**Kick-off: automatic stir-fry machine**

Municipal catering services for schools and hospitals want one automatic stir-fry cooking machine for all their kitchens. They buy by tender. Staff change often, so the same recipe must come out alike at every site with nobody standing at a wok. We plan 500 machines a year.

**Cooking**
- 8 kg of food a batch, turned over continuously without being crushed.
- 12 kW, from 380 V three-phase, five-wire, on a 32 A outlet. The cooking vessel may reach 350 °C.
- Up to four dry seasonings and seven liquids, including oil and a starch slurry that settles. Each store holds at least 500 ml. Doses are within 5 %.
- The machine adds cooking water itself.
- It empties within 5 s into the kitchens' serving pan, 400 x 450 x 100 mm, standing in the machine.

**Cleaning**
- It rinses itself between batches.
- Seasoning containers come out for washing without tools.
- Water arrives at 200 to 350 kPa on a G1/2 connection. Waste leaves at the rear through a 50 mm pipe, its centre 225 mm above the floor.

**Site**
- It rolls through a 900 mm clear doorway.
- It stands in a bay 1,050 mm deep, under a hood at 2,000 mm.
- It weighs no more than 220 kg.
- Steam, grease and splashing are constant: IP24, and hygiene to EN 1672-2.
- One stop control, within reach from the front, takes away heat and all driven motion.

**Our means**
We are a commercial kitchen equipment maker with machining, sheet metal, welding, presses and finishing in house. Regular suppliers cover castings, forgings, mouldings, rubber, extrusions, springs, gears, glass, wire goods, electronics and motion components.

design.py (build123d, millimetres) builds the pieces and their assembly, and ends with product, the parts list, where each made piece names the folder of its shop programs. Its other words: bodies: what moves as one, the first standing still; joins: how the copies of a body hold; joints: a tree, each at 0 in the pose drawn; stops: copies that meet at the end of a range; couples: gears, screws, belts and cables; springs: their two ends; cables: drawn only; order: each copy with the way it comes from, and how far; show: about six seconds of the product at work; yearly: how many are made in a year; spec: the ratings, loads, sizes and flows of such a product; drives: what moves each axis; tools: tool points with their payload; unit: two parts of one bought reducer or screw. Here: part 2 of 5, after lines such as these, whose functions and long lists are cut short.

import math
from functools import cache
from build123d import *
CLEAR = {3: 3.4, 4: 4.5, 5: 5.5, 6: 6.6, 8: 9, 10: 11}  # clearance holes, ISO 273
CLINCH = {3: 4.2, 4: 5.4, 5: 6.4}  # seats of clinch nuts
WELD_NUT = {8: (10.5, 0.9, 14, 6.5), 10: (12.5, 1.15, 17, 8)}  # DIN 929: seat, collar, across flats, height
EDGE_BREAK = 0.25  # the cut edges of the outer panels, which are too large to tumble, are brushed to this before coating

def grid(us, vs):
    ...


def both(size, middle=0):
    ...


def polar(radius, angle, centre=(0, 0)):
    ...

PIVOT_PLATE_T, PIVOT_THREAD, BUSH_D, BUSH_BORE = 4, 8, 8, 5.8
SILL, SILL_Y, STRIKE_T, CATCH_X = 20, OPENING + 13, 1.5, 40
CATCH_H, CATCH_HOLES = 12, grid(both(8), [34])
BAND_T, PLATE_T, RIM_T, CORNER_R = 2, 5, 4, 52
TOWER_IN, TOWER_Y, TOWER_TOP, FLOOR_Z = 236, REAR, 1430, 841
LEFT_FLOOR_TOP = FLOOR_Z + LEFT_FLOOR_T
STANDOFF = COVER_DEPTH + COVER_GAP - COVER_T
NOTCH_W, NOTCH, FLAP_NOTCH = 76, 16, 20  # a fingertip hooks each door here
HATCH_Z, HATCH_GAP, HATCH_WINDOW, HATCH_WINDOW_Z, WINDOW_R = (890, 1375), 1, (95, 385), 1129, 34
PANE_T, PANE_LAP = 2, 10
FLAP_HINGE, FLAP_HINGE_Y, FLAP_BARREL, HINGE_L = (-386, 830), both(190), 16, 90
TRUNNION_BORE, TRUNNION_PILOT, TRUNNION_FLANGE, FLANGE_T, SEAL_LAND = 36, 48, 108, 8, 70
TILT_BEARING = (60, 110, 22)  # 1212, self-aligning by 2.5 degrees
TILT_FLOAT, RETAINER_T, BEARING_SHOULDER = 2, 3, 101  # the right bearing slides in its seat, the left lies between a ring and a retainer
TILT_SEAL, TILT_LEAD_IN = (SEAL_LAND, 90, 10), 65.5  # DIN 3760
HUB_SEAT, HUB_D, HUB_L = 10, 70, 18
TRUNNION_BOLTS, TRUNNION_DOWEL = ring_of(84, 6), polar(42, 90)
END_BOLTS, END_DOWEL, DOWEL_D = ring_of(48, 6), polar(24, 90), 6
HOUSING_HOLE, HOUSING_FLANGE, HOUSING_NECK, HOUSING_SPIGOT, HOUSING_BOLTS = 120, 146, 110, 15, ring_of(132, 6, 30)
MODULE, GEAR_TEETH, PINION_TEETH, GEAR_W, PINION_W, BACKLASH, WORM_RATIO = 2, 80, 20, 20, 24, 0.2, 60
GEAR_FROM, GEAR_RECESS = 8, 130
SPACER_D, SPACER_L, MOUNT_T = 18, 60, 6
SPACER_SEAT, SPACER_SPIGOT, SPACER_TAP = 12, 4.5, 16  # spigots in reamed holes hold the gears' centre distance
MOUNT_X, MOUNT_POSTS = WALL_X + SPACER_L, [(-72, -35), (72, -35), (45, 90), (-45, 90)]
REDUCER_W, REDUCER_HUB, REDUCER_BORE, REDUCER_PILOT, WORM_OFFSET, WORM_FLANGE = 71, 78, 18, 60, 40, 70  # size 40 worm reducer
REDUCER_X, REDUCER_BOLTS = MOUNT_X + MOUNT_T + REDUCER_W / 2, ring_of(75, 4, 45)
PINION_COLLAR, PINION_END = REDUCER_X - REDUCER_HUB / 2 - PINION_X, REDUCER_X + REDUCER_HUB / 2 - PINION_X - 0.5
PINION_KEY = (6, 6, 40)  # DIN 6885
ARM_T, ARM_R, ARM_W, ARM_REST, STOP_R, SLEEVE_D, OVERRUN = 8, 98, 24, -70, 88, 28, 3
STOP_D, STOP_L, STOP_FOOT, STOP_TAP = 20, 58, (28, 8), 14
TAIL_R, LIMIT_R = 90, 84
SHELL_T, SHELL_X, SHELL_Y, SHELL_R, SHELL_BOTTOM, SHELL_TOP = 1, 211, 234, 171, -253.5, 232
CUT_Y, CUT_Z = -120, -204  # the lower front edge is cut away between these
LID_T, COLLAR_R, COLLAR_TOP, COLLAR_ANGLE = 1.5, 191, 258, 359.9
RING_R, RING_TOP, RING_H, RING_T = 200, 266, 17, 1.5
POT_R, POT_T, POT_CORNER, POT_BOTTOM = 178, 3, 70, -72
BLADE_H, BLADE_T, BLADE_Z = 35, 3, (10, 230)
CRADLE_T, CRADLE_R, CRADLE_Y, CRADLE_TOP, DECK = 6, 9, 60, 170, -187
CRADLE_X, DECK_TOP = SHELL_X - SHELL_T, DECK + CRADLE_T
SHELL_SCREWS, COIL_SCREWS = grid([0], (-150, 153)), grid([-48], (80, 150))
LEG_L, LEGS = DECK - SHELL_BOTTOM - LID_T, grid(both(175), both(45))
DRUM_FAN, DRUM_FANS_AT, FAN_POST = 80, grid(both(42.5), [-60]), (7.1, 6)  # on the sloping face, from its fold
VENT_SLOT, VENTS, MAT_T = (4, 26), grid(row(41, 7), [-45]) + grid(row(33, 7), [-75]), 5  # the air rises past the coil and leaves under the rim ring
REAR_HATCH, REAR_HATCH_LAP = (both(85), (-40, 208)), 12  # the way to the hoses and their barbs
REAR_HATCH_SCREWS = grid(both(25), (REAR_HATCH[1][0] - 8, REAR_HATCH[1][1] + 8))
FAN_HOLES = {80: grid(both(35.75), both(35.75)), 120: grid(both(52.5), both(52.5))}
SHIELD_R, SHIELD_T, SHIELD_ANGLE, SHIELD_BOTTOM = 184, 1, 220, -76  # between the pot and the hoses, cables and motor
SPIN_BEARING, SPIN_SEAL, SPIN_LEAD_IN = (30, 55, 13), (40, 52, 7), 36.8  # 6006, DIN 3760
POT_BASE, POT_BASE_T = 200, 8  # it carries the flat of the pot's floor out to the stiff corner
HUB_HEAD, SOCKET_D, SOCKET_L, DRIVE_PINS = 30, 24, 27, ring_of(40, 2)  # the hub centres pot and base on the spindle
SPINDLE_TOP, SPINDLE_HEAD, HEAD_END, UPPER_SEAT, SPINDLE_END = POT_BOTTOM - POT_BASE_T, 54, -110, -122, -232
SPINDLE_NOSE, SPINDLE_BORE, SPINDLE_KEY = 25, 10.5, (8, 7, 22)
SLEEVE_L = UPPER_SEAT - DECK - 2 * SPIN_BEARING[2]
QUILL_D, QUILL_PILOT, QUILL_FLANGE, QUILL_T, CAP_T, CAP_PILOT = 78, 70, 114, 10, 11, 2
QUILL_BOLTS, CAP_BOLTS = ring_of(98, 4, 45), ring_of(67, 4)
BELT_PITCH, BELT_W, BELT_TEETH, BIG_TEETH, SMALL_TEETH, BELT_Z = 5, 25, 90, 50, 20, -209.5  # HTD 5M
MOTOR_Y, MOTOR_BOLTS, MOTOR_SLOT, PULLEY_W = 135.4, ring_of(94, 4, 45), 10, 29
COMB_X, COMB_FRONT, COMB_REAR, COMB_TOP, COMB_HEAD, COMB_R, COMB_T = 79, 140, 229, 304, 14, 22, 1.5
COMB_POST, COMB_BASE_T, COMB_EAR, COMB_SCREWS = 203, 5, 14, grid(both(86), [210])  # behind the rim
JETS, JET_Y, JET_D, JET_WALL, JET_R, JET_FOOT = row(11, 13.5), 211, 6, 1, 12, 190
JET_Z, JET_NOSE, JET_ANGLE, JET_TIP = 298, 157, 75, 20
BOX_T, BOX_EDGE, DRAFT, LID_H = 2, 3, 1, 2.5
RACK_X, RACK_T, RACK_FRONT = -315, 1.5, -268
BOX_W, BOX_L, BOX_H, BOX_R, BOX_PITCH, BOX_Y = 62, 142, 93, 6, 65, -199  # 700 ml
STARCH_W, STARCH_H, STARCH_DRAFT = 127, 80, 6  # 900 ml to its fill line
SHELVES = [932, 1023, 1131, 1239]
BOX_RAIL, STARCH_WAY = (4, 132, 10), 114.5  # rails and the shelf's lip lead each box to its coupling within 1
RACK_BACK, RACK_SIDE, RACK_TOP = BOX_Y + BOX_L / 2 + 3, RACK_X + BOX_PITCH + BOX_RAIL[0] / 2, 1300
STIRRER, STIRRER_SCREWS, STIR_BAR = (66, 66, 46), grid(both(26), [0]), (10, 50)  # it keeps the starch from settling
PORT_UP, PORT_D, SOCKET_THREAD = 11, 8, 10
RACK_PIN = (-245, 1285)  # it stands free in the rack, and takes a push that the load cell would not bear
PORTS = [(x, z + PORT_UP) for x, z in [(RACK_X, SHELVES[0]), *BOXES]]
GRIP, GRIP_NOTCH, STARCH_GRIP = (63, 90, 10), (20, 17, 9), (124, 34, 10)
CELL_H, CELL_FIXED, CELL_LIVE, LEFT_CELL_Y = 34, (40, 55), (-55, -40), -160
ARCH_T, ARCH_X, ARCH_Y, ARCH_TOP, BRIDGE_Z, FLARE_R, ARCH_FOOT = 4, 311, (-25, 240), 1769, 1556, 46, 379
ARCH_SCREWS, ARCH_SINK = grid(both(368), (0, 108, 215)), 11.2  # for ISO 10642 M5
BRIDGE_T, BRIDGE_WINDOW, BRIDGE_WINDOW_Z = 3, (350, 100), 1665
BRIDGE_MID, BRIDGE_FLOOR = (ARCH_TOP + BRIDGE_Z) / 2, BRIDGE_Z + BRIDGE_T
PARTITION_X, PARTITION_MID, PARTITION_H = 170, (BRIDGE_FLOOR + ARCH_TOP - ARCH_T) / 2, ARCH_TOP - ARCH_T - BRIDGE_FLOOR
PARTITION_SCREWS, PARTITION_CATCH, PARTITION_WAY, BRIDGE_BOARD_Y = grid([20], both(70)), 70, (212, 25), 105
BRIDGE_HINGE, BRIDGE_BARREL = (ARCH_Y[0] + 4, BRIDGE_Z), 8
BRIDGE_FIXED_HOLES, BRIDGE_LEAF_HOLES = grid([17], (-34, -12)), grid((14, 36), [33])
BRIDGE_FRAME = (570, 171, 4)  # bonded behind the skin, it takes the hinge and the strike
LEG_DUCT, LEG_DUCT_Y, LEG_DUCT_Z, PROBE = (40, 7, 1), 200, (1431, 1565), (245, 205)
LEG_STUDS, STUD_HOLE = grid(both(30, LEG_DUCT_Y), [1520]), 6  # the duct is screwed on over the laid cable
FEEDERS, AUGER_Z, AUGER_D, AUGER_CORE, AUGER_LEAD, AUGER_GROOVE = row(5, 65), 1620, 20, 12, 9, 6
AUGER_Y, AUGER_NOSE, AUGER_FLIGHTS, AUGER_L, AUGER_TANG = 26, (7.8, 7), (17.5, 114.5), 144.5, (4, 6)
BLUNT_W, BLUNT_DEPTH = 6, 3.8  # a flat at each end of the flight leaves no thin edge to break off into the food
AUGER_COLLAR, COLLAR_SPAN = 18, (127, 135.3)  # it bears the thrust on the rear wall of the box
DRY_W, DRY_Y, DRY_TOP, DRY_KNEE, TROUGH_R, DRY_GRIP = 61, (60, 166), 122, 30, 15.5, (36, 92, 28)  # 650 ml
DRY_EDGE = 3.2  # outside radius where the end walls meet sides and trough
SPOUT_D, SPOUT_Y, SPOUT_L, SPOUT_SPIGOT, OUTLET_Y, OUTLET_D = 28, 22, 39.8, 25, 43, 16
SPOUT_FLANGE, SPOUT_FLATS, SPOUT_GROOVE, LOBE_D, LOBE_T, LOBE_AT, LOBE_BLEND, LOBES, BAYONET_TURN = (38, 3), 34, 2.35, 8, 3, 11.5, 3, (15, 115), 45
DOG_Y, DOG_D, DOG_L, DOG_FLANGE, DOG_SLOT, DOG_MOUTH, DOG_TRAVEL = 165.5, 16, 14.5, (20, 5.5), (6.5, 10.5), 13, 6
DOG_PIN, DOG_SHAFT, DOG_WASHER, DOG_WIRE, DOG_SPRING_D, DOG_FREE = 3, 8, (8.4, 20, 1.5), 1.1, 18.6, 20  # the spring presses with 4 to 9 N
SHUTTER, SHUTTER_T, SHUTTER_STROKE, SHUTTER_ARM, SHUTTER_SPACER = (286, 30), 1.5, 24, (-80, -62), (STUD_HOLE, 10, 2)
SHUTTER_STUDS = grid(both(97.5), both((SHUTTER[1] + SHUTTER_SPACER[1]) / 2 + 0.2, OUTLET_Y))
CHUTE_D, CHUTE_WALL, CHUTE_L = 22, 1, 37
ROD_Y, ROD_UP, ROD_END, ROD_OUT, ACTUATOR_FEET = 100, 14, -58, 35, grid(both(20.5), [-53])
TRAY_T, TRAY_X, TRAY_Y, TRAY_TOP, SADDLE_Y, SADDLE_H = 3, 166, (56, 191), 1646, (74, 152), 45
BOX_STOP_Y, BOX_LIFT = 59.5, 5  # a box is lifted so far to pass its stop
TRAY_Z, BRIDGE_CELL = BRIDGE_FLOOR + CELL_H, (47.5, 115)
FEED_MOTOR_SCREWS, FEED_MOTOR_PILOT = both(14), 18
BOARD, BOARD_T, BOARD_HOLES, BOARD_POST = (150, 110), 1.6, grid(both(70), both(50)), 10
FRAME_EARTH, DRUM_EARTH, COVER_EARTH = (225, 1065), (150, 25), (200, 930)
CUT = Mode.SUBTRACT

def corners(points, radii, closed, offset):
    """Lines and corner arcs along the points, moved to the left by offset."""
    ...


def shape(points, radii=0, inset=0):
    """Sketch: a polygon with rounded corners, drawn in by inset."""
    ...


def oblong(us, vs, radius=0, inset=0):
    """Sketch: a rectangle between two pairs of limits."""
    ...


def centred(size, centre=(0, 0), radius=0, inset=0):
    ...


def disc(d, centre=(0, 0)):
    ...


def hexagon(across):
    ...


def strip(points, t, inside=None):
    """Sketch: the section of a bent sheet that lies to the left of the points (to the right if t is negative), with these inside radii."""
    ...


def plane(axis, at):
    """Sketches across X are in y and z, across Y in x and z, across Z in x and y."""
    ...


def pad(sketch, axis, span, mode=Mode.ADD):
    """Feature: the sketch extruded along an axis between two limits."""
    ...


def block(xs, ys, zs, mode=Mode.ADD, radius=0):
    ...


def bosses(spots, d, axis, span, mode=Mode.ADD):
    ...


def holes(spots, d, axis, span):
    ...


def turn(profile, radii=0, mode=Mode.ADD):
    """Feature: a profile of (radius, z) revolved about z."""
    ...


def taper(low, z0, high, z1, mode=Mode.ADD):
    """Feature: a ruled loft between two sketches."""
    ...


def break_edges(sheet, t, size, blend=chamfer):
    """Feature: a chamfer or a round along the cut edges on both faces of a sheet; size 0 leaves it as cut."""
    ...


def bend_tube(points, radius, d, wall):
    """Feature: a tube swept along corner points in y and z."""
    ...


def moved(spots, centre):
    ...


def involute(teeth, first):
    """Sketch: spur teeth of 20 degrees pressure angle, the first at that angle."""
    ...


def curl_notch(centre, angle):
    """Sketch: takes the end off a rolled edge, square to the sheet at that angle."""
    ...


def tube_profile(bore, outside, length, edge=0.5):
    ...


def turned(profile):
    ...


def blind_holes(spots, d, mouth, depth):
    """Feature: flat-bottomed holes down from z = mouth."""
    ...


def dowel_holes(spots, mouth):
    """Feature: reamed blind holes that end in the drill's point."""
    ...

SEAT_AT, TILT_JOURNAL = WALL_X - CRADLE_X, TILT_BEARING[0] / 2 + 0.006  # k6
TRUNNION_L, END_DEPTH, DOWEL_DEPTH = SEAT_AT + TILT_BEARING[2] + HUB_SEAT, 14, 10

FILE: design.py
TRUNNION = [(TRUNNION_BORE / 2 + 1, -5), (TRUNNION_PILOT / 2 - 0.6, -5), (TRUNNION_PILOT / 2 - 0.1, -4.5), (TRUNNION_PILOT / 2 - 0.1, 0),
            (TRUNNION_FLANGE / 2 - 0.5, 0), (TRUNNION_FLANGE / 2, 0.5), (TRUNNION_FLANGE / 2, FLANGE_T - 0.5), (TRUNNION_FLANGE / 2 - 0.5, FLANGE_T),
            (SEAL_LAND / 2, FLANGE_T), (SEAL_LAND / 2, SEAT_AT - 5), (TILT_LEAD_IN / 2, SEAT_AT), (TILT_JOURNAL, SEAT_AT),
            (TILT_JOURNAL, TRUNNION_L - 1), (TILT_BEARING[0] / 2 - 1, TRUNNION_L), (TRUNNION_BORE / 2 + 1, TRUNNION_L),
            (TRUNNION_BORE / 2, TRUNNION_L - 1), (TRUNNION_BORE / 2, -4)]


@cache
def make_trunnion():
    with BuildPart() as trunnion:
        turn(TRUNNION)
        holes(TRUNNION_BOLTS, CLEAR[6], "Z", (0, FLANGE_T))
        holes([TRUNNION_DOWEL], DOWEL_D + 0.1, "Z", (0, FLANGE_T))
        blind_holes(END_BOLTS, 6, TRUNNION_L, END_DEPTH)
        blind_holes(END_BOLTS, 5, TRUNNION_L, END_DEPTH + 3)
        dowel_holes([END_DOWEL], TRUNNION_L)
    return trunnion.part


TILT_SEAT, HOUSING_T = TILT_BEARING[1] / 2 + 0.015, TILT_BEARING[2]  # H7
TILT_HOUSING = [(TILT_SEAL[1] / 2 + 1, -HOUSING_SPIGOT), (HOUSING_NECK / 2 - 1.15, -HOUSING_SPIGOT), (HOUSING_NECK / 2 - 0.15, 1 - HOUSING_SPIGOT),
                (HOUSING_NECK / 2 - 0.15, -PLATE_T), (HOUSING_HOLE / 2 - 0.6, -PLATE_T), (HOUSING_HOLE / 2 - 0.1, 0.5 - PLATE_T), (HOUSING_HOLE / 2 - 0.1, 0),
                (HOUSING_FLANGE / 2 - 0.5, 0), (HOUSING_FLANGE / 2, 0.5), (HOUSING_FLANGE / 2, HOUSING_T - 0.5), (HOUSING_FLANGE / 2 - 0.5, HOUSING_T),
                (TILT_SEAT + 1, HOUSING_T), (TILT_SEAT, HOUSING_T - 1), (TILT_SEAT, -TILT_FLOAT), (43, -TILT_FLOAT), (43, TILT_SEAL[2] - HOUSING_SPIGOT),
                (TILT_SEAL[1] / 2, TILT_SEAL[2] - HOUSING_SPIGOT), (TILT_SEAL[1] / 2, 1 - HOUSING_SPIGOT)]


@cache
def make_tilt_housing():
    with BuildPart() as housing:
        turn(TILT_HOUSING)
        holes(HOUSING_BOLTS, CLEAR[5], "Z", (0, HOUSING_T))
    return housing.part


@cache
def make_locating_ring():
    with BuildPart() as ring:
        bosses([(0, 0)], TILT_BEARING[1] - 0.6, "Z", (0, TILT_FLOAT))
        holes([(0, 0)], BEARING_SHOULDER, "Z", (0, TILT_FLOAT))
    return ring.part


@cache
def make_bearing_retainer():
    with BuildPart() as retainer:
        bosses([(0, 0)], HOUSING_FLANGE, "Z", (0, RETAINER_T))
        holes([(0, 0)], BEARING_SHOULDER, "Z", (0, RETAINER_T))
        holes(HOUSING_BOLTS, CLEAR[5], "Z", (0, RETAINER_T))
    return retainer.part


HUB_FIT = TILT_BEARING[0] / 2 + 0.03  # it slides over the bearing's journal
HUB_BORE = [(TRUNNION_BORE / 2 + 1, HUB_L), (TRUNNION_BORE / 2, HUB_L - 1), (TRUNNION_BORE / 2, HUB_SEAT), (HUB_FIT, HUB_SEAT),
            (HUB_FIT, 0.5), (HUB_FIT + 0.5, 0), (HUB_D / 2 - 0.5, 0), (HUB_D / 2, 0.5)]
GEAR_TIP, PINION_TIP = MODULE * (GEAR_TEETH + 2) / 2, MODULE * (PINION_TEETH + 2) / 2
GEAR = [*HUB_BORE, (HUB_D / 2, GEAR_FROM), (GEAR_TIP, GEAR_FROM), (GEAR_TIP, GEAR_FROM + GEAR_W), (GEAR_RECESS / 2, GEAR_FROM + GEAR_W), (GEAR_RECESS / 2, HUB_L)]
STOP_HUB = [*HUB_BORE, (HUB_D / 2, HUB_L - 0.5), (HUB_D / 2 - 0.5, HUB_L)]


def end_holes(span):
    holes(END_BOLTS, CLEAR[6], "Z", span)
    holes([END_DOWEL], DOWEL_D + 0.1, "Z", span)


@cache
def make_tilt_gear():
    with BuildPart() as gear:
        pad(involute(GEAR_TEETH, 0), "Z", (GEAR_FROM, GEAR_FROM + GEAR_W))
        holes([(0, 0)], GEAR_RECESS, "Z", (HUB_L, GEAR_FROM + GEAR_W))
        holes([(0, 0)], HUB_D - 2, "Z", (0, HUB_L))
        turn([*HUB_BORE, (HUB_D / 2, HUB_L)])
        end_holes((HUB_SEAT, HUB_L))
    return gear.part


@cache
def make_stop_hub():
    with BuildPart() as hub:
        turn(STOP_HUB)
        end_holes((HUB_SEAT, HUB_L))
    return hub.part


@cache
def make_stop_arm():
    with BuildPart() as arm:
        bosses([(0, 0)], HUB_D, "Z", (0, ARM_T))
        pad(Rot(0, 0, 180 - ARM_REST) * oblong((-TAIL_R, ARM_R), both(ARM_W / 2), 2), "Z", (0, ARM_T))
        holes([(0, 0)], TRUNNION_BORE, "Z", (0, ARM_T))
        holes([*END_BOLTS, END_DOWEL], CLEAR[6], "Z", (0, ARM_T))
    return arm.part


PINION_R, PINION_KEY_AT, PINION_TAP = REDUCER_BORE / 2 - 0.01, (PINION_COLLAR + PINION_END) / 2, 16
PINION = [(0, 0), (PINION_TIP, 0), (PINION_TIP, PINION_W), (13, PINION_W), (13, PINION_COLLAR), (PINION_R, PINION_COLLAR),
          (PINION_R, PINION_END - 1), (PINION_R - 1, PINION_END), (0, PINION_END)]


def keyway(key, radius, z, depth):
    """Feature: a round-ended key seat on the +x side of a shaft."""
    pad(centred((key[0], key[2]), (0, z), key[0] / 2), "X", (radius - depth, radius + 1), CUT)


@cache
def make_tilt_pinion():
    with BuildPart() as pinion:
        pad(involute(PINION_TEETH, 0), "Z", (0, PINION_W))
        turn([(0, PINION_W), *PINION[3:]])
        keyway(PINION_KEY, REDUCER_BORE / 2, PINION_KEY_AT, 3.5)
        blind_holes([(0, 0)], 6, PINION_END, PINION_TAP)
        blind_holes([(0, 0)], 5, PINION_END, PINION_TAP + 3)
    return pinion.part


SPACER_END = [(0, -SPACER_SPIGOT), (SPACER_SEAT / 2 - 0.52, -SPACER_SPIGOT), (SPACER_SEAT / 2 - 0.02, 0.5 - SPACER_SPIGOT), (SPACER_SEAT / 2 - 0.02, 0),
              (SPACER_D / 2 - 0.3, 0), (SPACER_D / 2, 0.3)]
SPACER = [*SPACER_END, *((r, SPACER_L - z) for r, z in SPACER_END[::-1])]


@cache
def make_spacer_post():
    with BuildPart() as post:
        turn(SPACER)
        for end, inward in ((-SPACER_SPIGOT, 1), (SPACER_L + SPACER_SPIGOT, -1)):
            holes([(0, 0)], 6, "Z", (end, end + inward * SPACER_TAP))
            holes([(0, 0)], 5, "Z", (end, end + inward * (SPACER_TAP + 3)))
    return post.part


STOP_POST = [(0, 0), (STOP_FOOT[0] / 2 - 0.5, 0), (STOP_FOOT[0] / 2, 0.5), (STOP_FOOT[0] / 2, STOP_FOOT[1]), (STOP_D / 2 + 2, STOP_FOOT[1]),
             (STOP_D / 2, STOP_FOOT[1] + 2), (STOP_D / 2, STOP_L - 1), (STOP_D / 2 - 1, STOP_L), (0, STOP_L)]


@cache
def make_stop_post():
    with BuildPart() as post:
        turn(STOP_POST)
        holes([(0, 0)], 8, "Z", (0, STOP_TAP))
        holes([(0, 0)], 6.8, "Z", (0, STOP_TAP + 4))
    return post.part


@cache
def make_reducer_plate():
    with BuildPart() as plate:
        pad(shape([(-86, -52), (86, -52), (86, -22), (58, 105), (-58, 105), (-86, -22)], 10), "Z", (0, MOUNT_T))
        holes([(0, 0)], REDUCER_PILOT + 0.2, "Z", (0, MOUNT_T))
        holes(REDUCER_BOLTS, CLEAR[6], "Z", (0, MOUNT_T))
        holes(MOUNT_POSTS, SPACER_SEAT, "Z", (0, MOUNT_T))
    return plate.part


# ---- Drum and pot
MOTOR_SPOTS = moved(MOTOR_BOLTS, (0, MOTOR_Y))


@cache
def make_cradle():
    with BuildPart() as cradle:
        pad(strip([(-CRADLE_X, CRADLE_TOP), (-CRADLE_X, DECK), (CRADLE_X, DECK), (CRADLE_X, CRADLE_TOP)], CRADLE_T, CRADLE_R), "Y", both(CRADLE_Y))
        block(both(52), (0, MOTOR_Y + 50), (DECK, DECK_TOP), radius=10)
        deck, arms = (DECK, DECK_TOP), both(SHELL_X)
        pad([oblong(both(34), (70, 136), 10), oblong(both(38), (-135, -68), 10)], "X", arms, CUT)
        holes([(0, 0)], TRUNNION_PILOT, "X", arms)
        holes([*TRUNNION_BOLTS, TRUNNION_DOWEL], 6, "X", arms)
        holes(SHELL_SCREWS + COIL_SCREWS, 5, "X", arms)
        holes([(0, 0)], QUILL_PILOT, "Z", deck)
        holes(QUILL_BOLTS, 6, "Z", deck)
        holes(LEGS, 4, "Z", deck)
        holes([DRUM_EARTH], 5, "Z", deck)
        slots = [centred((CLEAR[6], CLEAR[6] + MOTOR_SLOT), spot, CLEAR[6] / 2) for spot in MOTOR_SPOTS]  # the motor slides to tighten the belt
        pad([*slots, centred((35, 35 + MOTOR_SLOT), (0, MOTOR_Y), 17.5)], "Z", deck, CUT)
    return cradle.part


def drum_plan(inset=0):
    return oblong(both(SHELL_X), both(SHELL_Y), SHELL_R, inset)


CUT_SLOPE = math.atan2(CUT_Z - SHELL_BOTTOM, SHELL_Y + CUT_Y)
UNDERSIDE = [(-SHELL_Y - 20, CUT_Z + 20 * math.tan(CUT_SLOPE)), (CUT_Y, SHELL_BOTTOM), (SHELL_Y + 20, SHELL_BOTTOM)]
SLOPE_AT = Pos(0, CUT_Y, SHELL_BOTTOM) * Rot(-math.degrees(CUT_SLOPE), 0, 0)
FAN_POSTS = [spot for fan in DRUM_FANS_AT for spot in moved(FAN_HOLES[DRUM_FAN], fan)]


@cache
def make_drum_shell(edge_break=EDGE_BREAK):
    seam = [(-0.2, SHELL_Y), (-SHELL_X, SHELL_Y), (-SHELL_X, -SHELL_Y), (SHELL_X, -SHELL_Y), (SHELL_X, SHELL_Y), (0.2, SHELL_Y)]
    outside = Shell.extrude(plane("Z", SHELL_BOTTOM - 1) * Wire(corners(seam, [0, *[SHELL_R] * 4, 0], False, 0)), (0, 0, SHELL_TOP - LID_T - SHELL_BOTTOM + 1))
    above = Solid.extrude(plane("X", -300) * shape([*UNDERSIDE, (SHELL_Y + 20, 300), (-SHELL_Y - 20, 300)]), (600, 0, 0))
    above -= Solid.extrude(plane("Y", 0) * oblong(*REAR_HATCH), (0, 300, 0))
    with BuildPart() as shell:
        add(Solid.thicken(Shell(outside.intersect(above).faces()), SHELL_T))
        break_edges(shell, SHELL_T, edge_break)
        holes(REAR_HATCH_SCREWS, CLINCH[4], "Y", both(3, SHELL_Y))
        holes([(0, 0)], TRUNNION_FLANGE + 1, "X", both(SHELL_X))
        holes(SHELL_SCREWS, CLEAR[5], "X", both(SHELL_X))
    return shell.part


@cache
def make_rear_hatch(edge_break=EDGE_BREAK):
    flat = SHELL_X - SHELL_R
    angle = math.ceil(math.degrees(math.asin((REAR_HATCH[0][1] + REAR_HATCH_LAP - 3 - flat) / SHELL_R)))
    reach = SHELL_R * math.tan(math.radians(angle / 2))
    half = [(flat + reach, SHELL_Y), polar(reach + 3, -angle, (flat + reach, SHELL_Y))]
    with BuildPart() as hatch:
        pad(strip([(-x, y) for x, y in half[::-1]] + half, SHELL_T, SHELL_R), "Z", (REAR_HATCH[1][0] - REAR_HATCH_LAP - 2, REAR_HATCH[1][1] + REAR_HATCH_LAP + 2))
        break_edges(hatch, SHELL_T, edge_break)
        holes(REAR_HATCH_SCREWS, CLEAR[4], "Y", both(3, SHELL_Y))
    return hatch.part


@cache
def make_drum_top(edge_break=EDGE_BREAK):
    with BuildPart() as top:
        pad(drum_plan(), "Z", (0, LID_T))
        break_edges(top, LID_T, edge_break)
        holes([(0, 0)], 2 * SHIELD_R, "Z", (0, LID_T))
        pad(disc(2 * SHIELD_R + 7) & oblong(both(SHELL_X), (-SHELL_Y, -70)), "Z", (0, LID_T), CUT)  # the loaded pot sags this way
        pad(centred((2 * JETS[-1] + 11, 11), (0, JET_Y), 5.5), "Z", (0, LID_T), CUT)
        holes(COMB_SCREWS, CLINCH[4], "Z", (0, LID_T))
    return top.part


SHIELD_H = SHELL_TOP - LID_T - SHIELD_BOTTOM


@cache
def make_heat_shield():
    with BuildPart() as shield:
        revolve(Plane.XZ * oblong((SHIELD_R, SHIELD_R + SHIELD_T), (0, SHIELD_H)), Axis.Z, SHIELD_ANGLE)
    return shield.part


@cache
def make_shield_floor():
    with BuildPart() as floor:
        pad(disc(2 * (SHIELD_R + SHIELD_T)) & oblong(both(SHELL_X), (0, SHELL_Y)), "Z", (0, SHIELD_T))
        holes([(0, 0)], POT_BASE + 16, "Z", (0, SHIELD_T))
    return floor.part


@cache
def make_drum_collar():
    with BuildPart() as collar:
        revolve(Plane.XZ * oblong((COLLAR_R - LID_T, COLLAR_R), (0, COLLAR_TOP - SHELL_TOP)), Axis.Z, COLLAR_ANGLE)
    return collar.part


@cache
def make_drum_bottom():
    under = Shell.extrude(plane("X", -300) * Wire(corners(UNDERSIDE, [0, 2 * LID_T, 0], False, 0)), (600, 0, 0))
    inside = Solid.extrude(plane("Z", -300) * drum_plan(SHELL_T + 0.5), (0, 0, 200))
    span = (SHELL_BOTTOM, SHELL_BOTTOM + LID_T)
    with BuildPart() as bottom:
        add(Solid.thicken(Shell(under.intersect(inside).faces()), LID_T))
        extrude([SLOPE_AT * centred(VENT_SLOT, spot, 2) for spot in VENTS], amount=2 * LID_T, both=True, mode=CUT)
        extrude([SLOPE_AT * disc(FAN_POST[0], spot) for spot in FAN_POSTS], amount=2 * LID_T, both=True, mode=CUT)
        holes(LEGS, CLEAR[4], "Z", span)
    return bottom.part


@cache
def make_filter_mat():
    half = [(150, -16), (150, -60), (104, -104)]
    with BuildPart() as mat:
        pad(shape(half + [(-x, y) for x, y in half[::-1]], 8), "Z", (0, MAT_T))
        holes(FAN_POSTS, FAN_POST[0], "Z", (0, MAT_T))
    return mat.part


POT_BORE, POT_DEPTH = POT_R - POT_T, RING_TOP - POT_BOTTOM - POT_T


@cache
def make_pot():
    with BuildPart() as pot:
        revolve(Plane.XZ * strip([(HUB_HEAD / 2, 0), (POT_BORE, 0), (POT_BORE, POT_DEPTH)], -POT_T, POT_CORNER), Axis.Z)
    return pot.part


@cache
def make_rim_ring():
    with BuildPart() as ring:
        revolve(Plane.XZ * strip([(POT_R, 0), (RING_R - RING_T, 0), (RING_R - RING_T, RING_H - RING_T)], -RING_T, 2 * RING_T), Axis.Z)
    return ring.part


@cache
def make_stirring_blade():
    low, high = BLADE_Z
    with BuildPart() as blade:
        pad(shape([(0, low), (0, high), (-BLADE_H, high - BLADE_H), (-BLADE_H, low + 10)], [0, 0, 15, 10]), "Y", both(BLADE_T / 2))
    return blade.part


@cache
def make_pot_base():
    with BuildPart() as base:
        bosses([(0, 0)], POT_BASE, "Z", (-POT_BASE_T, 0))
        holes([(0, 0)], SOCKET_D, "Z", (-POT_BASE_T, 0))
        holes(DRIVE_PINS, DOWEL_D + 0.3, "Z", (-POT_BASE_T, 0))
    return base.part


HUB_END, HUB_TAP, HUB_SHANK = -POT_BASE_T - SOCKET_L, 18, SOCKET_D - 0.14
POT_HUB_PROFILE = [(0, HUB_END), (HUB_SHANK / 2 - 1, HUB_END), (HUB_SHANK / 2, HUB_END + 1), (HUB_SHANK / 2, 0),
                   (HUB_HEAD / 2 - 0.05, 0), (HUB_HEAD / 2 - 0.05, POT_T), (0, POT_T)]


@cache
def make_pot_hub():
    with BuildPart() as hub:
        turn(POT_HUB_PROFILE)
        holes([(0, 0)], 10, "Z", (HUB_END, HUB_END + HUB_TAP))
        holes([(0, 0)], 8.5, "Z", (HUB_END, HUB_END + HUB_TAP + 4))
    return hub.part


NOSE_AT, NUT_AT, SPINDLE_KEY_AT = DECK + 0.5, BELT_Z - PULLEY_W / 2, BELT_Z + 5
SPINDLE = [(SPINDLE_BORE / 2, SPINDLE_END), (SPINDLE_NOSE / 2 - 1.2, SPINDLE_END), (SPINDLE_NOSE / 2, SPINDLE_END + 1.2), (SPINDLE_NOSE / 2, NOSE_AT),
           (SPIN_BEARING[0] / 2 - 0.5, NOSE_AT), (SPIN_BEARING[0] / 2, NOSE_AT + 1), (SPIN_BEARING[0] / 2, UPPER_SEAT), (SPIN_LEAD_IN / 2, UPPER_SEAT),
           (SPIN_SEAL[0] / 2, UPPER_SEAT + 4), (SPIN_SEAL[0] / 2, HEAD_END), (SPINDLE_HEAD / 2 - 1, HEAD_END), (SPINDLE_HEAD / 2, HEAD_END + 1),
           (SPINDLE_HEAD / 2, SPINDLE_TOP - 1), (SPINDLE_HEAD / 2 - 1, SPINDLE_TOP), (SOCKET_D / 2 + 1, SPINDLE_TOP), (SOCKET_D / 2, SPINDLE_TOP - 1),
           (SOCKET_D / 2, SPINDLE_TOP - SOCKET_L - 1), (SPINDLE_BORE / 2, SPINDLE_TOP - SOCKET_L - 1)]


@cache
def make_spindle():
    with BuildPart() as spindle:
        turn(SPINDLE)
        keyway(SPINDLE_KEY, SPINDLE_NOSE / 2, SPINDLE_KEY_AT, 4)
        dowel_holes(DRIVE_PINS, SPINDLE_TOP)
    return spindle.part


CAP_TAP, QUILL_TOP = 11, UPPER_SEAT + CAP_PILOT
QUILL = [(24, DECK - 3), (QUILL_PILOT / 2 - 1.15, DECK - 3), (QUILL_PILOT / 2 - 0.15, DECK - 2), (QUILL_PILOT / 2 - 0.15, DECK_TOP),
         (QUILL_FLANGE / 2 - 0.5, DECK_TOP), (QUILL_FLANGE / 2, DECK_TOP + 0.5), (QUILL_FLANGE / 2, DECK_TOP + QUILL_T - 0.5),
         (QUILL_FLANGE / 2 - 0.5, DECK_TOP + QUILL_T), (QUILL_D / 2, DECK_TOP + QUILL_T), (QUILL_D / 2, QUILL_TOP - 0.5), (QUILL_D / 2 - 0.5, QUILL_TOP),
         (SPIN_BEARING[1] / 2 + 0.5, QUILL_TOP), (SPIN_BEARING[1] / 2, QUILL_TOP - 0.5), (SPIN_BEARING[1] / 2, DECK), (24, DECK)]


@cache
def make_spindle_housing():
    with BuildPart() as housing:
        turn(QUILL)
        holes(QUILL_BOLTS, CLEAR[6], "Z", (DECK_TOP, DECK_TOP + QUILL_T))
        blind_holes(CAP_BOLTS, 4, QUILL_TOP, CAP_TAP)
        blind_holes(CAP_BOLTS, 3.3, QUILL_TOP, CAP_TAP + 3)
    return housing.part


SEAL_CAP = [(23.5, 0), (SPIN_BEARING[1] / 2 - 0.32, 0), (SPIN_BEARING[1] / 2 - 0.02, 0.3), (SPIN_BEARING[1] / 2 - 0.02, CAP_PILOT), (QUILL_D / 2 - 0.5, CAP_PILOT),
            (QUILL_D / 2, CAP_PILOT + 0.5), (QUILL_D / 2, CAP_T - 0.5), (QUILL_D / 2 - 0.5, CAP_T), (SPIN_SEAL[1] / 2 + 0.5, CAP_T), (SPIN_SEAL[1] / 2, CAP_T - 0.5),
            (SPIN_SEAL[1] / 2, CAP_T - SPIN_SEAL[2]), (23.5, CAP_T - SPIN_SEAL[2])]

INNER_SLEEVE = tube_profile(SPIN_BEARING[0] + 0.2, 36, SLEEVE_L)
OUTER_SLEEVE = tube_profile(48, SPIN_BEARING[1] - 0.2, SLEEVE_L)


@cache
def make_seal_cap():
    with BuildPart() as cap:
        turn(SEAL_CAP)
        holes(CAP_BOLTS, CLEAR[4], "Z", (0, CAP_T))
    return cap.part


@cache
def make_inner_sleeve():
    return turned(INNER_SLEEVE)


@cache
def make_outer_sleeve():
    return turned(OUTER_SLEEVE)


@cache
def make_comb_base():
    with BuildPart() as base:
        block(both(COMB_X), (COMB_POST, COMB_REAR - COMB_T), (0, COMB_BASE_T))
        block(both(COMB_X + COMB_EAR), (COMB_POST, COMB_POST + COMB_EAR), (0, COMB_BASE_T), radius=4)
        holes(grid(JETS, [JET_Y]), JET_D + 0.1, "Z", (0, COMB_BASE_T))
        holes(COMB_SCREWS, CLEAR[4], "Z", (0, COMB_BASE_T))
    return base.part


@cache
def make_comb_hood():
    with BuildPart() as hood:
        section = [(COMB_REAR, SHELL_TOP), (COMB_REAR, COMB_TOP), (COMB_FRONT, COMB_TOP), (COMB_FRONT, COMB_TOP - COMB_HEAD)]
        pad(strip(section, COMB_T, [COMB_R - COMB_T, COMB_T]), "X", both(COMB_X))
    return hood.part


@cache
def make_comb_cheek():
    rear, top, front, chin = COMB_REAR - COMB_T, COMB_TOP - COMB_T, COMB_FRONT + COMB_T, COMB_TOP - COMB_HEAD
    with BuildPart() as cheek:
        foot = SHELL_TOP + COMB_BASE_T
        outline = [(rear, foot), (rear, top), (front, top), (front, chin), (COMB_POST, chin), (COMB_POST, foot)]
        pad(shape(outline, [0, COMB_R - COMB_T, COMB_T, 0, 8, 0]), "X", both(COMB_T / 2))
    return cheek.part


JET_PATH = [(JET_Y, JET_FOOT), (JET_Y, JET_Z), (JET_NOSE, JET_Z), polar(JET_TIP, 180 + JET_ANGLE, (JET_NOSE, JET_Z))]


@cache
def make_jet_tube():
    with BuildPart() as tube:
        bend_tube(JET_PATH, JET_R, JET_D, JET_WALL)
    return tube.part


# ---- Liquid module
SHELF_LEFT = RACK_X - BOX_PITCH + BOX_RAIL[0] / 2 - RACK_T


@cache
def make_box_rack():
    with BuildPart() as rack:
        section = [(RACK_SIDE + RACK_T, RACK_FRONT), (RACK_SIDE + RACK_T, RACK_BACK + RACK_T), (SHELF_LEFT, RACK_BACK + RACK_T)]
        pad(strip(section, RACK_T), "Z", (SHELVES[0] - 6, RACK_TOP))
        holes(PORTS, SOCKET_THREAD + 0.3, "Y", both(3, RACK_BACK))
        holes([RACK_PIN], DOWEL_D + 4, "X", both(3, RACK_SIDE))
    return rack.part


@cache
def make_shelf():
    with BuildPart() as shelf:
        pad(strip([(SHELF_LEFT, 10), (SHELF_LEFT, -RACK_T), (RACK_SIDE, -RACK_T)], RACK_T), "Y", (RACK_FRONT, RACK_BACK))
        pad(shape([(RACK_SIDE, RACK_BACK), (RACK_SIDE - 3, RACK_BACK), (RACK_SIDE, RACK_BACK - 3)]), "Z", (-RACK_T, 0), CUT)
    return shelf.part


@cache
def make_box_rail():
    """Its nose is a ramp; the round corners of a box lead it in from the side."""
    wide, long, high = BOX_RAIL
    with BuildPart() as rail:
        pad(shape([(0, 0), (0, high), (15 - long, high), (-long, 2), (-long, 0)]), "X", both(wide / 2))
    return rail.part


RACK_FOOT_Z = LEFT_FLOOR_TOP + CELL_H


@cache
def make_rack_foot():
    high = SHELVES[0] - RACK_T - RACK_FOOT_Z
    with BuildPart() as foot:
        pad(strip([(-45, high), (-45, 0), (45, 0), (45, high)], PLATE_T), "Y", (-90, -5))
        holes(grid([0], CELL_LIVE), 5, "Z", (0, PLATE_T))
        holes(moved(STIRRER_SCREWS, (0, BOX_Y - LEFT_CELL_Y)), CLEAR[4], "Z", (0, PLATE_T))
    return foot.part


def plug(mouth, z0, end, z1, radius):
    """A drafted solid with rounded edges at its closed end."""
    with BuildPart() as body:
        taper(mouth, z0, end, z1)
        fillet(body.edges().group_by(Axis.Z)[-1 if z1 > z0 else 0], radius)
    return body.part


def tub(size, draft, radius):
    """Feature: an open box with even walls, its floor on z = 0."""
    lean, high = math.tan(math.radians(draft)), size[2]
    for wall, mode in ((0, Mode.ADD), (BOX_T, CUT)):
        add(plug(centred(size, radius=radius, inset=wall), high, centred(size, radius=radius, inset=wall + lean * (high - wall)), wall, BOX_EDGE - wall), mode=mode)


def lid(size, radius):
    """It lies on the rim at z = 0, with a lip inside the box."""
    with BuildPart() as cap:
        pad(centred(size, radius=radius, inset=-0.5), "Z", (0, LID_H))
        taper(centred(size, radius=radius, inset=BOX_T + 0.9), -4, centred(size, radius=radius, inset=BOX_T + 0.3), 0)
        taper(centred(size, radius=radius, inset=BOX_T + 2.2), -4, centred(size, radius=radius, inset=BOX_T + 2.3), 0, CUT)
    return cap.part


def grip(outline, depth):
    """A shallow cup, its rim on z = 0, welded to the front of a box."""
    with BuildPart() as cup:
        for wall, mode in ((0, Mode.ADD), (BOX_T, CUT)):
            add(plug(shape(*outline, wall), 0, shape(*outline, wall + 0.02 * (depth - wall)), depth - wall, BOX_EDGE - wall), mode=mode)
    return cup.part


@cache
def make_liquid_box():
    with BuildPart() as box:
        tub((BOX_W, BOX_L, BOX_H), DRAFT, BOX_R + 2)
        holes([(0, PORT_UP)], PORT_D, "Y", (0, BOX_L))
    return box.part


@cache
def make_liquid_lid():
    return lid((BOX_W, BOX_L), BOX_R + 2)


@cache
def make_liquid_grip():
    (x, y), (deep, mouth, root) = (GRIP[0] / 2, GRIP[1] / 2), GRIP_NOTCH
    right = [(x, -y), (x, -mouth), (x - deep, -root), (x - deep, root), (x, mouth), (x, y)]
    return grip((right + [(-u, -v) for u, v in right], [7, 4, 1, 1, 4, 7] * 2), GRIP[2])


@cache
def make_starch_box():
    with BuildPart() as box:
        tub((STARCH_W, BOX_L, STARCH_H), STARCH_DRAFT, 20)
        holes([(0, PORT_UP)], PORT_D, "Y", (0, BOX_L))
    return box.part


@cache
def make_starch_lid():
    return lid((STARCH_W, BOX_L), 20)


@cache
def make_starch_grip():
    x, y = STARCH_GRIP[0] / 2, STARCH_GRIP[1] / 2
    return grip(([(-x, -y), (x, -y), (x, y), (-x, y)], 4), STARCH_GRIP[2])


# ---- Bridge
ARCH_IN = ARCH_X - ARCH_T


@cache
def make_bridge_arch(edge_break=EDGE_BREAK):
    half = [(ARCH_FOOT, TOWER_TOP + ARCH_T), (ARCH_X, TOWER_TOP + ARCH_T), (ARCH_X, ARCH_TOP)]
    with BuildPart() as arch:
        pad(strip(half + [(-x, z) for x, z in half[::-1]], ARCH_T, [FLARE_R, CORNER_R - ARCH_T, CORNER_R - ARCH_T, FLARE_R]), "Y", ARCH_Y)
        pad(oblong(both(NOTCH_W / 2), both(NOTCH, ARCH_Y[0]), 6), "Z", both(5, ARCH_TOP), CUT)
        break_edges(arch, ARCH_T, edge_break)
        with Locations(*[(x, y, TOWER_TOP + ARCH_T) for x, y in ARCH_SCREWS]):
            CounterSinkHole(CLEAR[5] / 2, ARCH_SINK / 2, ARCH_T, 90)
    return arch.part


@cache
def make_bridge_floor(edge_break=EDGE_BREAK):
    top, span = BRIDGE_Z + 56, (BRIDGE_Z, BRIDGE_FLOOR)
    with BuildPart() as floor:
        pad(strip([(-ARCH_IN, top), (-ARCH_IN, BRIDGE_Z), (ARCH_IN, BRIDGE_Z), (ARCH_IN, top)], BRIDGE_T, CORNER_R - ARCH_T - BRIDGE_T), "Y", ARCH_Y)
        pad(curl_notch((CORNER_R - ARCH_X, BRIDGE_Z + CORNER_R - ARCH_T), 230), "Y", both(LEG_DUCT[0] / 2 + 1, LEG_DUCT_Y), CUT)
        block(both(HINGE_L / 2 + 1), (ARCH_Y[0], BRIDGE_HINGE[0] + BRIDGE_BARREL / 2 + 1), span, CUT)
        break_edges(floor, BRIDGE_T, edge_break)
        holes(grid(FEEDERS, [OUTLET_Y]), CHUTE_D - 2 * CHUTE_WALL, "Z", span)
        holes([(-v, BRIDGE_HINGE[0] + u) for u, v in BRIDGE_FIXED_HOLES], CLEAR[4], "Z", span)
        holes([(BRIDGE_CELL[0] + u, BRIDGE_CELL[1]) for u in CELL_FIXED], CLEAR[5], "Z", span)
        holes([PROBE], 12.5, "Z", span)
    return floor.part


BRIDGE_SKIN = ARCH_Y[0] - STANDOFF  # inner face of the bridge front
FRAME_FACE = BRIDGE_SKIN + BRIDGE_FRAME[2]
BRIDGE_CATCH_Y, FRAME_STUDS = FRAME_FACE + STRIKE_T, [(-u, BRIDGE_Z + v) for u, v in BRIDGE_LEAF_HOLES]


@cache
def make_bridge_frame():
    span = (0, BRIDGE_FRAME[2])
    with BuildPart() as frame:
        pad(centred(BRIDGE_FRAME, (0, BRIDGE_MID), 31), "Y", span)
        pad(centred(BRIDGE_WINDOW, (0, BRIDGE_WINDOW_Z), WINDOW_R, -PANE_LAP - 1), "Y", span, CUT)
        holes(FRAME_STUDS, 4, "Y", span)
    return frame.part


@cache
def make_partition():
    """The same either way up, so that it serves both sides."""
    with BuildPart() as wall:
        pad(strip([(32, ARCH_Y[1]), (0, ARCH_Y[1]), (0, ARCH_Y[0] + 1)], BRIDGE_T), "Z", both(PARTITION_H / 2))
        holes(PARTITION_SCREWS, CLINCH[4], "Y", both(5, ARCH_Y[1]))
        catches = [(BRIDGE_CATCH_Y + v, z + u) for z in both(PARTITION_CATCH) for u, v in CATCH_HOLES]
        holes(catches + moved(BOARD_HOLES, (BRIDGE_BOARD_Y, 0)), CLINCH[3], "X", both(5))
        holes([(PARTITION_WAY[0], 0)], PARTITION_WAY[1], "X", both(5))
    return wall.part


@cache
def make_leg_duct():
    wide, deep, t = LEG_DUCT
    half = [(t, wide / 2 + 17), (t, wide / 2), (deep, wide / 2 - 10)]
    with BuildPart() as duct:
        pad(strip([(x, -y) for x, y in half] + half[::-1], t), "Z", LEG_DUCT_Z)
        holes(moved(LEG_STUDS, (-LEG_DUCT_Y, 0)), STUD_HOLE, "X", (0, t))
    return duct.part


@cache
def make_shutter():
    span = (0, SHUTTER_T)
    with BuildPart() as shutter:
        pad(centred(SHUTTER, (0, OUTLET_Y), 2), "Z", span)
        block(SHUTTER_ARM, (OUTLET_Y, ROD_Y + 10), span)
        pad(strip([(SHUTTER_ARM[0], 0), (ROD_END + SHUTTER_T, 0), (ROD_END + SHUTTER_T, ROD_UP + 9)], SHUTTER_T), "Y", both(10, ROD_Y))
        holes([(x - SHUTTER_STROKE, OUTLET_Y) for x in FEEDERS[1:]], CHUTE_D - 2 * CHUTE_WALL, "Z", span)  # its end uncovers the first outlet
        holes([(ROD_Y, ROD_UP)], CLEAR[4], "X", both(SHUTTER_T, ROD_END))
    return shutter.part


@cache
def make_shutter_cover():
    span = (0, SHUTTER_T)
    with BuildPart() as plate:
        pad(centred(SHUTTER, (0, OUTLET_Y), 2, -11), "Z", span)
        holes(grid(FEEDERS, [OUTLET_Y]), CHUTE_D + 0.1, "Z", span)
        holes(SHUTTER_STUDS, CLEAR[4], "Z", span)
    return plate.part


@cache
def make_chute():
    with BuildPart() as chute:
        bosses([(0, 0)], CHUTE_D, "Z", (0, CHUTE_L))
        holes([(0, 0)], CHUTE_D - 2 * CHUTE_WALL, "Z", (0, CHUTE_L))
    return chute.part


@cache
def make_dry_tray():
    with BuildPart() as tray:
        pad(strip([(TRAY_Y[0], TRAY_Z), (TRAY_Y[1], TRAY_Z), (TRAY_Y[1], TRAY_TOP)], TRAY_T), "X", both(TRAY_X))
        holes(grid(FEEDERS, [AUGER_Z]), FEED_MOTOR_PILOT + 0.2, "Y", both(5, TRAY_Y[1]))
        holes([(x + u, AUGER_Z) for x in FEEDERS for u in FEED_MOTOR_SCREWS], CLEAR[3], "Y", both(5, TRAY_Y[1]))
        holes([(BRIDGE_CELL[0] + u, BRIDGE_CELL[1]) for u in CELL_LIVE], CLINCH[5], "Z", both(5, TRAY_Z))
    return tray.part


TROUGH_ANGLE = 30  # the hopper's sides, from upright
LEAN = math.tan(math.radians(DRAFT))


def hopper(inset=0, top=DRY_TOP):
    """Sketch: a dry box across its auger, which lies at the origin."""
    apex, slope = -TROUGH_R / math.sin(math.radians(TROUGH_ANGLE)), math.tan(math.radians(TROUGH_ANGLE))
    knee = (DRY_W / 2 - LEAN * DRY_TOP + slope * apex) / (slope - LEAN)
    side = [(slope * (knee - apex), knee), (DRY_W / 2 + LEAN * (top - DRY_TOP), top)]
    return shape([(0, apex), *side, *[(-x, z) for x, z in side[::-1]]], [TROUGH_R, DRY_KNEE, 0, 0, DRY_KNEE], inset)


def notched_rib(notch):
    with BuildPart() as rib:
        pad(oblong(both(TRAY_X), (TRAY_Z + TRAY_T - AUGER_Z, TRAY_Z + SADDLE_H - AUGER_Z), 1), "Y", both(TRAY_T / 2))
        pad([Pos(x, 0) * notch for x in FEEDERS], "Y", both(TRAY_T), CUT)
    return rib.part


@cache
def make_saddle():
    return notched_rib(hopper())


@cache
def make_box_stop():
    slot = both(SPOUT_FLATS / 2 + 0.5)
    return notched_rib(Pos(0, BOX_LIFT) * hopper() + (disc(SPOUT_FLANGE[0] + 1) & oblong(slot, both(SADDLE_H))) + oblong(slot, (0, SADDLE_H)))


def bayonet(d, lobe, angles):
    """Sketch: a circle with round lobes, blended in."""
    lobes = [polar(LOBE_AT, angle) for angle in angles]
    outline = (disc(d) + [disc(lobe, spot) for spot in lobes]).faces()[0]
    roots = [v for v in outline.vertices() if abs(math.hypot(v.X, v.Y) - d / 2) < 1e-4 and any(abs(math.dist((v.X, v.Y), spot) - lobe / 2) < 1e-4 for spot in lobes)]
    return outline.fillet_2d(LOBE_BLEND, roots)


def spout_hole():
    return bayonet(SPOUT_SPIGOT, LOBE_D + 0.6, [angle + BAYONET_TURN for angle in LOBES])


def spout_lobes():
    return bayonet(SPOUT_NECK, LOBE_D, [-angle for angle in LOBES])


def hopper_body(inset, top):
    ends = [(DRY_Y[0], DRY_TOP + 9), (DRY_Y[1], DRY_TOP + 9), (DRY_Y[1], -20), (DRY_Y[0], -20)]
    with BuildPart() as body:
        pad(hopper(inset, top), "Y", (DRY_Y[0] - 1, DRY_Y[1] + 1))
        drafted = [(y + (1 if y == DRY_Y[0] else -1) * LEAN * (DRY_TOP - z), z) for y, z in ends]
        pad(shape(drafted, 0, inset), "X", both(DRY_W), Mode.INTERSECT)
        end_walls = body.faces().sort_by(Axis.Y)
        fillet([edge for wall in (end_walls[0], end_walls[-1]) for edge in wall.edges().sort_by(Axis.Z)[:-1]], DRY_EDGE - inset)
    return body.part


@cache
def make_dry_box():
    with BuildPart() as box:
        add(hopper_body(0, DRY_TOP))
        add(hopper_body(BOX_T, DRY_TOP + 5), mode=CUT)
        pad(spout_hole(), "Y", both(10, DRY_Y[0]), CUT)
        holes([(0, 0)], AUGER_CORE + 0.2, "Y", both(10, DRY_Y[1]))
    return box.part


@cache
def make_dry_lid():
    return lid((DRY_W, DRY_Y[1] - DRY_Y[0]), 5)


@cache
def make_dry_grip():
    x, y = DRY_GRIP[0] / 2, DRY_GRIP[1] / 2
    return grip(([(-x, 10 - y), (10 - x, -y), (x - 10, -y), (x, 10 - y), (x, y), (-x, y)], [8, 8, 8, 8, 4, 4]), DRY_GRIP[2])


SPOUT_BORE, SPOUT_END, SPOUT_NECK, SPOUT_BODY = AUGER_D + 1, SPOUT_L + SPOUT_GROOVE + LOBE_T, SPOUT_SPIGOT - 0.2, SPOUT_L - SPOUT_FLANGE[1]
SPOUT = [(0, 0), (SPOUT_D / 2 - 5, 0), (SPOUT_D / 2, 5), (SPOUT_D / 2, SPOUT_BODY), (SPOUT_FLANGE[0] / 2, SPOUT_BODY), (SPOUT_FLANGE[0] / 2, SPOUT_L),
         (SPOUT_NECK / 2, SPOUT_L), (SPOUT_NECK / 2, SPOUT_END), (SPOUT_BORE / 2, SPOUT_END), (SPOUT_BORE / 2, 10.5), (4, 10.5), (4, 3.5), (0, 3.5)]


@cache
def make_spout():
    with BuildPart() as spout:
        turn(SPOUT)
        pad(spout_lobes() - disc(SPOUT_BORE), "Z", (SPOUT_END - LOBE_T, SPOUT_END))
        block(both(SPOUT_FLATS / 2), both(SPOUT_FLANGE[0]), (0, SPOUT_END), Mode.INTERSECT)
        holes([(0, OUTLET_Y - SPOUT_Y)], OUTLET_D, "Y", (0, SPOUT_D))
    return spout.part


AUGER = [(0, 0), (AUGER_NOSE[0] / 2 - 0.5, 0), (AUGER_NOSE[0] / 2, 0.5), (AUGER_NOSE[0] / 2, AUGER_NOSE[1]), (AUGER_CORE / 2, AUGER_NOSE[1]),
         (AUGER_CORE / 2, AUGER_FLIGHTS[0]), (AUGER_D / 2, AUGER_FLIGHTS[0]), (AUGER_D / 2, AUGER_FLIGHTS[1]), (AUGER_CORE / 2, AUGER_FLIGHTS[1]),
         (AUGER_CORE / 2, COLLAR_SPAN[0]), (AUGER_COLLAR / 2, COLLAR_SPAN[0]), (AUGER_COLLAR / 2, COLLAR_SPAN[1]), (AUGER_CORE / 2, COLLAR_SPAN[1]),
         (AUGER_CORE / 2, AUGER_L), (0, AUGER_L)]


@cache
def make_auger():
    section = Plane.XZ * oblong((AUGER_CORE / 2 + 0.02, AUGER_D / 2 + 1), (0, AUGER_GROOVE))
    groove = Solid.sweep(section, Edge.make_helix(AUGER_LEAD, AUGER_LEAD, AUGER_D / 2), is_frenet=True)
    with BuildPart() as auger:
        turn(AUGER)
        for k in range(int(AUGER_FLIGHTS[1] / AUGER_LEAD) + 1):
            add(Pos(0, 0, k * AUGER_LEAD) * groove, mode=CUT, clean=False)
        for z in AUGER_FLIGHTS:
            block((AUGER_D / 2 - BLUNT_DEPTH, AUGER_D), both(AUGER_D), both(BLUNT_W / 2, z), CUT)
        for side in (-1, 1):
            block((side * AUGER_TANG[0] / 2, side * AUGER_CORE), both(AUGER_CORE), (AUGER_L - AUGER_TANG[1], AUGER_L), CUT)
    return auger.part


DOG_BORE, DOG_PIN_AT, DOG_SEAT = DOG_SHAFT + 0.1, DOG_SLOT[1] - DOG_PIN / 2, DOG_L + DOG_TRAVEL
DOG_FITTED = DOG_SEAT - DOG_FLANGE[1]
DOG = [(DOG_MOUTH / 2, 0), (DOG_FLANGE[0] / 2 - 0.3, 0), (DOG_FLANGE[0] / 2, 0.3), (DOG_FLANGE[0] / 2, DOG_FLANGE[1]), (DOG_D / 2, DOG_FLANGE[1]),
       (DOG_D / 2, DOG_L - 0.5), (DOG_D / 2 - 0.5, DOG_L), (DOG_BORE / 2, DOG_L), (DOG_BORE / 2, (DOG_MOUTH - DOG_BORE) / 2)]


@cache
def make_drive_dog():
    """One slot takes the auger's tang at its mouth and the motor's cross pin at its floor."""
    with BuildPart() as dog:
        turn(DOG)
        block(both(DOG_SLOT[0] / 2), both(DOG_FLANGE[0]), (0, DOG_SLOT[1]), CUT)
    return dog.part


@cache
def make_dog_spring():
    with BuildPart() as spring:
        bosses([(0, 0)], DOG_SPRING_D, "Z", (0, DOG_FITTED))
        holes([(0, 0)], DOG_SPRING_D - 2 * DOG_WIRE, "Z", (0, DOG_FITTED))
    return spring.part


# ---- Boards, drawn bare
def board():
    with BuildPart() as pcb:
        pad(centred(BOARD, radius=3), "Z", (0, BOARD_T))
        holes(BOARD_HOLES, 3.2, "Z", (0, BOARD_T))
    return pcb.part


@cache
def make_dosing_board():
    return board()


@cache
def make_control_board():
    return board()


# ---- Standard parts
CENTRE = [(0, 0)]
KEY = {3: 2.5, 4: 3, 5: 4, 6: 5, 8: 6, 10: 8}
FLATS = {4: 7, 6: 10, 8: 13, 10: 16}


def shank(d, length):
    return [(d / 2, 0), (d / 2, 0.5 - length), (d / 2 - 0.5, -length), (0, -length)]


@cache
def make_cap_screw(d, length):
    head = {3: 5.5, 4: 7, 5: 8.5, 6: 10, 8: 13, 10: 16}[d] / 2
    with BuildPart() as screw:
        turn([(0, d), (head - 0.4, d), (head, d - 0.4), (head, 0), *shank(d, length)])
        pad(hexagon(KEY[d]), "Z", (d / 2, d), CUT)
    return screw.part


@cache
def make_button_screw(d, length):
    high = 0.55 * d
    with BuildPart() as screw:
        turn([(0, high), (0.45 * d, high), (0.85 * d, 0.22 * d), (0.95 * d, 0.08 * d), (0.95 * d, 0), *shank(d, length)])
        pad(hexagon(0.6 * d), "Z", (0.4 * high, high), CUT)
    return screw.part


@cache
def make_countersunk_screw(d, length):
    with BuildPart() as screw:
        turn([(0, 0), (1.12 * d, 0), (d / 2, -0.62 * d), *shank(d, length)[1:]])
        pad(hexagon(0.6 * d), "Z", (-0.38 * d, 0), CUT)
    return screw.part


@cache
def make_hexagon_bolt(d, length):
    with BuildPart() as bolt:
        turn([(0, 0), *shank(d, length)])
        pad(hexagon(FLATS[d]), "Z", (0, {8: 5.3, 10: 6.4}[d]))
    return bolt.part


@cache
def make_shoulder_screw(d, shoulder, length, thread, head):
    with BuildPart() as screw:
        turn([(0, length + 0.7 * d), (head / 2, length + 0.7 * d), (head / 2, length), (shoulder / 2, length), (shoulder / 2, 0), *shank(d, thread)])
        pad(hexagon(d / 2 + 0.5), "Z", (length + 0.2 * d, length + d), CUT)
    return screw.part


@cache
def make_set_screw(d, length):
    with BuildPart() as screw:
        turn([(0, 0), *shank(d, length)])
        pad(hexagon(d / 2), "Z", (-0.58 * d, 0), CUT)
    return screw.part


@cache
def make_dog_screw():
    with BuildPart() as screw:
        turn([(0, 7.5), (PIVOT_THREAD / 2, 7.5), (PIVOT_THREAD / 2, 0), *shank(5.5, 4.5)])
        pad(hexagon(4), "Z", (3.5, 7.5), CUT)
    return screw.part


@cache
def make_weld_stud(d):
    return turned([(0, 0), (d / 2 + 0.75, 0), (d / 2 + 0.75, 0.8), (d / 2, 0.8), (d / 2, 10), (0, 10)])


@cache
def make_earth_lug():
    with BuildPart() as lug:
        bosses(CENTRE, 10, "Z", (0, 1))
        block((0, 12), both(3), (0, 1))
        block((9, 19), both(3), (0, 6), radius=1)
        holes(CENTRE, 5.3, "Z", (0, 1))
    return lug.part


@cache
def make_nut(d, flats, high):
    with BuildPart() as nut:
        pad(hexagon(flats), "Z", (0, high))
        holes(CENTRE, d, "Z", (0, high))
    return nut.part


@cache
def make_weld_nut(d):
    seat, collar, flats, high = WELD_NUT[d]
    with BuildPart() as nut:
        pad(hexagon(flats), "Z", (0, high - collar))
        bosses(CENTRE, seat - 0.1, "Z", (-collar, 0))
        holes(CENTRE, d, "Z", (-collar, high))
    return nut.part


@cache
def make_clinch_nut(d):
    outside, high = {3: (6.3, 1.5), 4: (7.9, 2), 5: (8.7, 2)}[d]
    return turned([(d / 2, -0.9), (CLINCH[d] / 2, -0.9), (CLINCH[d] / 2, 0), (outside / 2, 0), (outside / 2, high), (d / 2, high)])


@cache
def make_standoff(d, length, stud):
    with BuildPart() as standoff:
        turn([(0, 0), *shank(d, stud)])
        pad(hexagon(FLATS.get(d, d + 3)), "Z", (0, length))
        blind_holes(CENTRE, d, length, 2 * d + 1)
    return standoff.part


@cache
def make_pin(d, length):
    return turned([(0, 0), (d / 2 - 0.4, 0), (d / 2, 0.4), (d / 2, length - 0.4), (d / 2 - 0.4, length), (0, length)])


@cache
def make_ring(bore, outside, length):
    return turned(tube_profile(bore, outside, length, 0.3))


@cache
def make_washer(bore, outside, t):
    return turned([(bore / 2, 0), (outside / 2, 0), (outside / 2, t), (bore / 2, t)])


@cache
def make_key(wide, high, length):
    with BuildPart() as key:
        pad(centred((wide, length), radius=wide / 2), "X", (0, high))
    return key.part


@cache
def make_bearing_ring(bore, outside, wide, inner):
    split, edge = bore / 2 + 0.16 * (outside - bore), 0.8
    if inner:
        return turned([(bore / 2 + edge, 0), (split, 0), (split, wide), (bore / 2 + edge, wide), (bore / 2, wide - edge), (bore / 2, edge)])
    return turned(tube_profile(2 * split + 0.1, outside, wide, edge))


@cache
def make_lip_seal(shaft, outside, wide):
    lip, rim = shaft / 2, outside / 2
    return turned([(lip + 1.5, 0), (rim - 0.5, 0), (rim, 0.5), (rim, wide), (rim - 1.5, wide), (rim - 1.5, 2), (lip + 3, 2), (lip + 2.5, wide - 1), (lip + 1, wide - 1), (lip, wide - 2.5)])


@cache
def make_lock_nut():
    with BuildPart() as nut:
        turn([(SPINDLE_NOSE / 2, 0), (16, 0), (19, 1.5), (19, 7), (SPINDLE_NOSE / 2, 7)])
        pad([Rot(0, 0, 90 * k) * oblong((17, 20), both(2.5)) for k in range(4)], "Z", (0, 7), CUT)
    return nut.part


@cache
def make_door_bush():
    return turned([(BUSH_BORE / 2, -2), (5.5, -2), (5.5, 0), (BUSH_D / 2 + 0.02, 0), (BUSH_D / 2 + 0.02, 4), (BUSH_BORE / 2, 4)])


@cache
def make_cable_bush(bore, hole, length):
    return turned([(bore / 2, -1.5), (hole / 2 + 2, -1.5), (hole / 2 + 2, 0), (hole / 2 + 0.03, 0), (hole / 2 + 0.03, length), (bore / 2, length)])


@cache
def make_grommet(hole, bore, panel):
    """The panel lies between z = 0 and its thickness; the tapered lip below is pushed through it."""
    rim, barb, lip = hole / 2 + 3, hole / 2 + 1, 2
    with BuildPart() as grommet:
        turn([(bore / 2, -lip), (hole / 2 - 0.5, -lip), (barb, 0), (hole / 2, 0), (hole / 2, panel), (rim, panel), (rim, panel + lip), (bore / 2, panel + lip)], [0.5, 0, 0, 0, 0, 0, 1, 0.5])
    return grommet.part
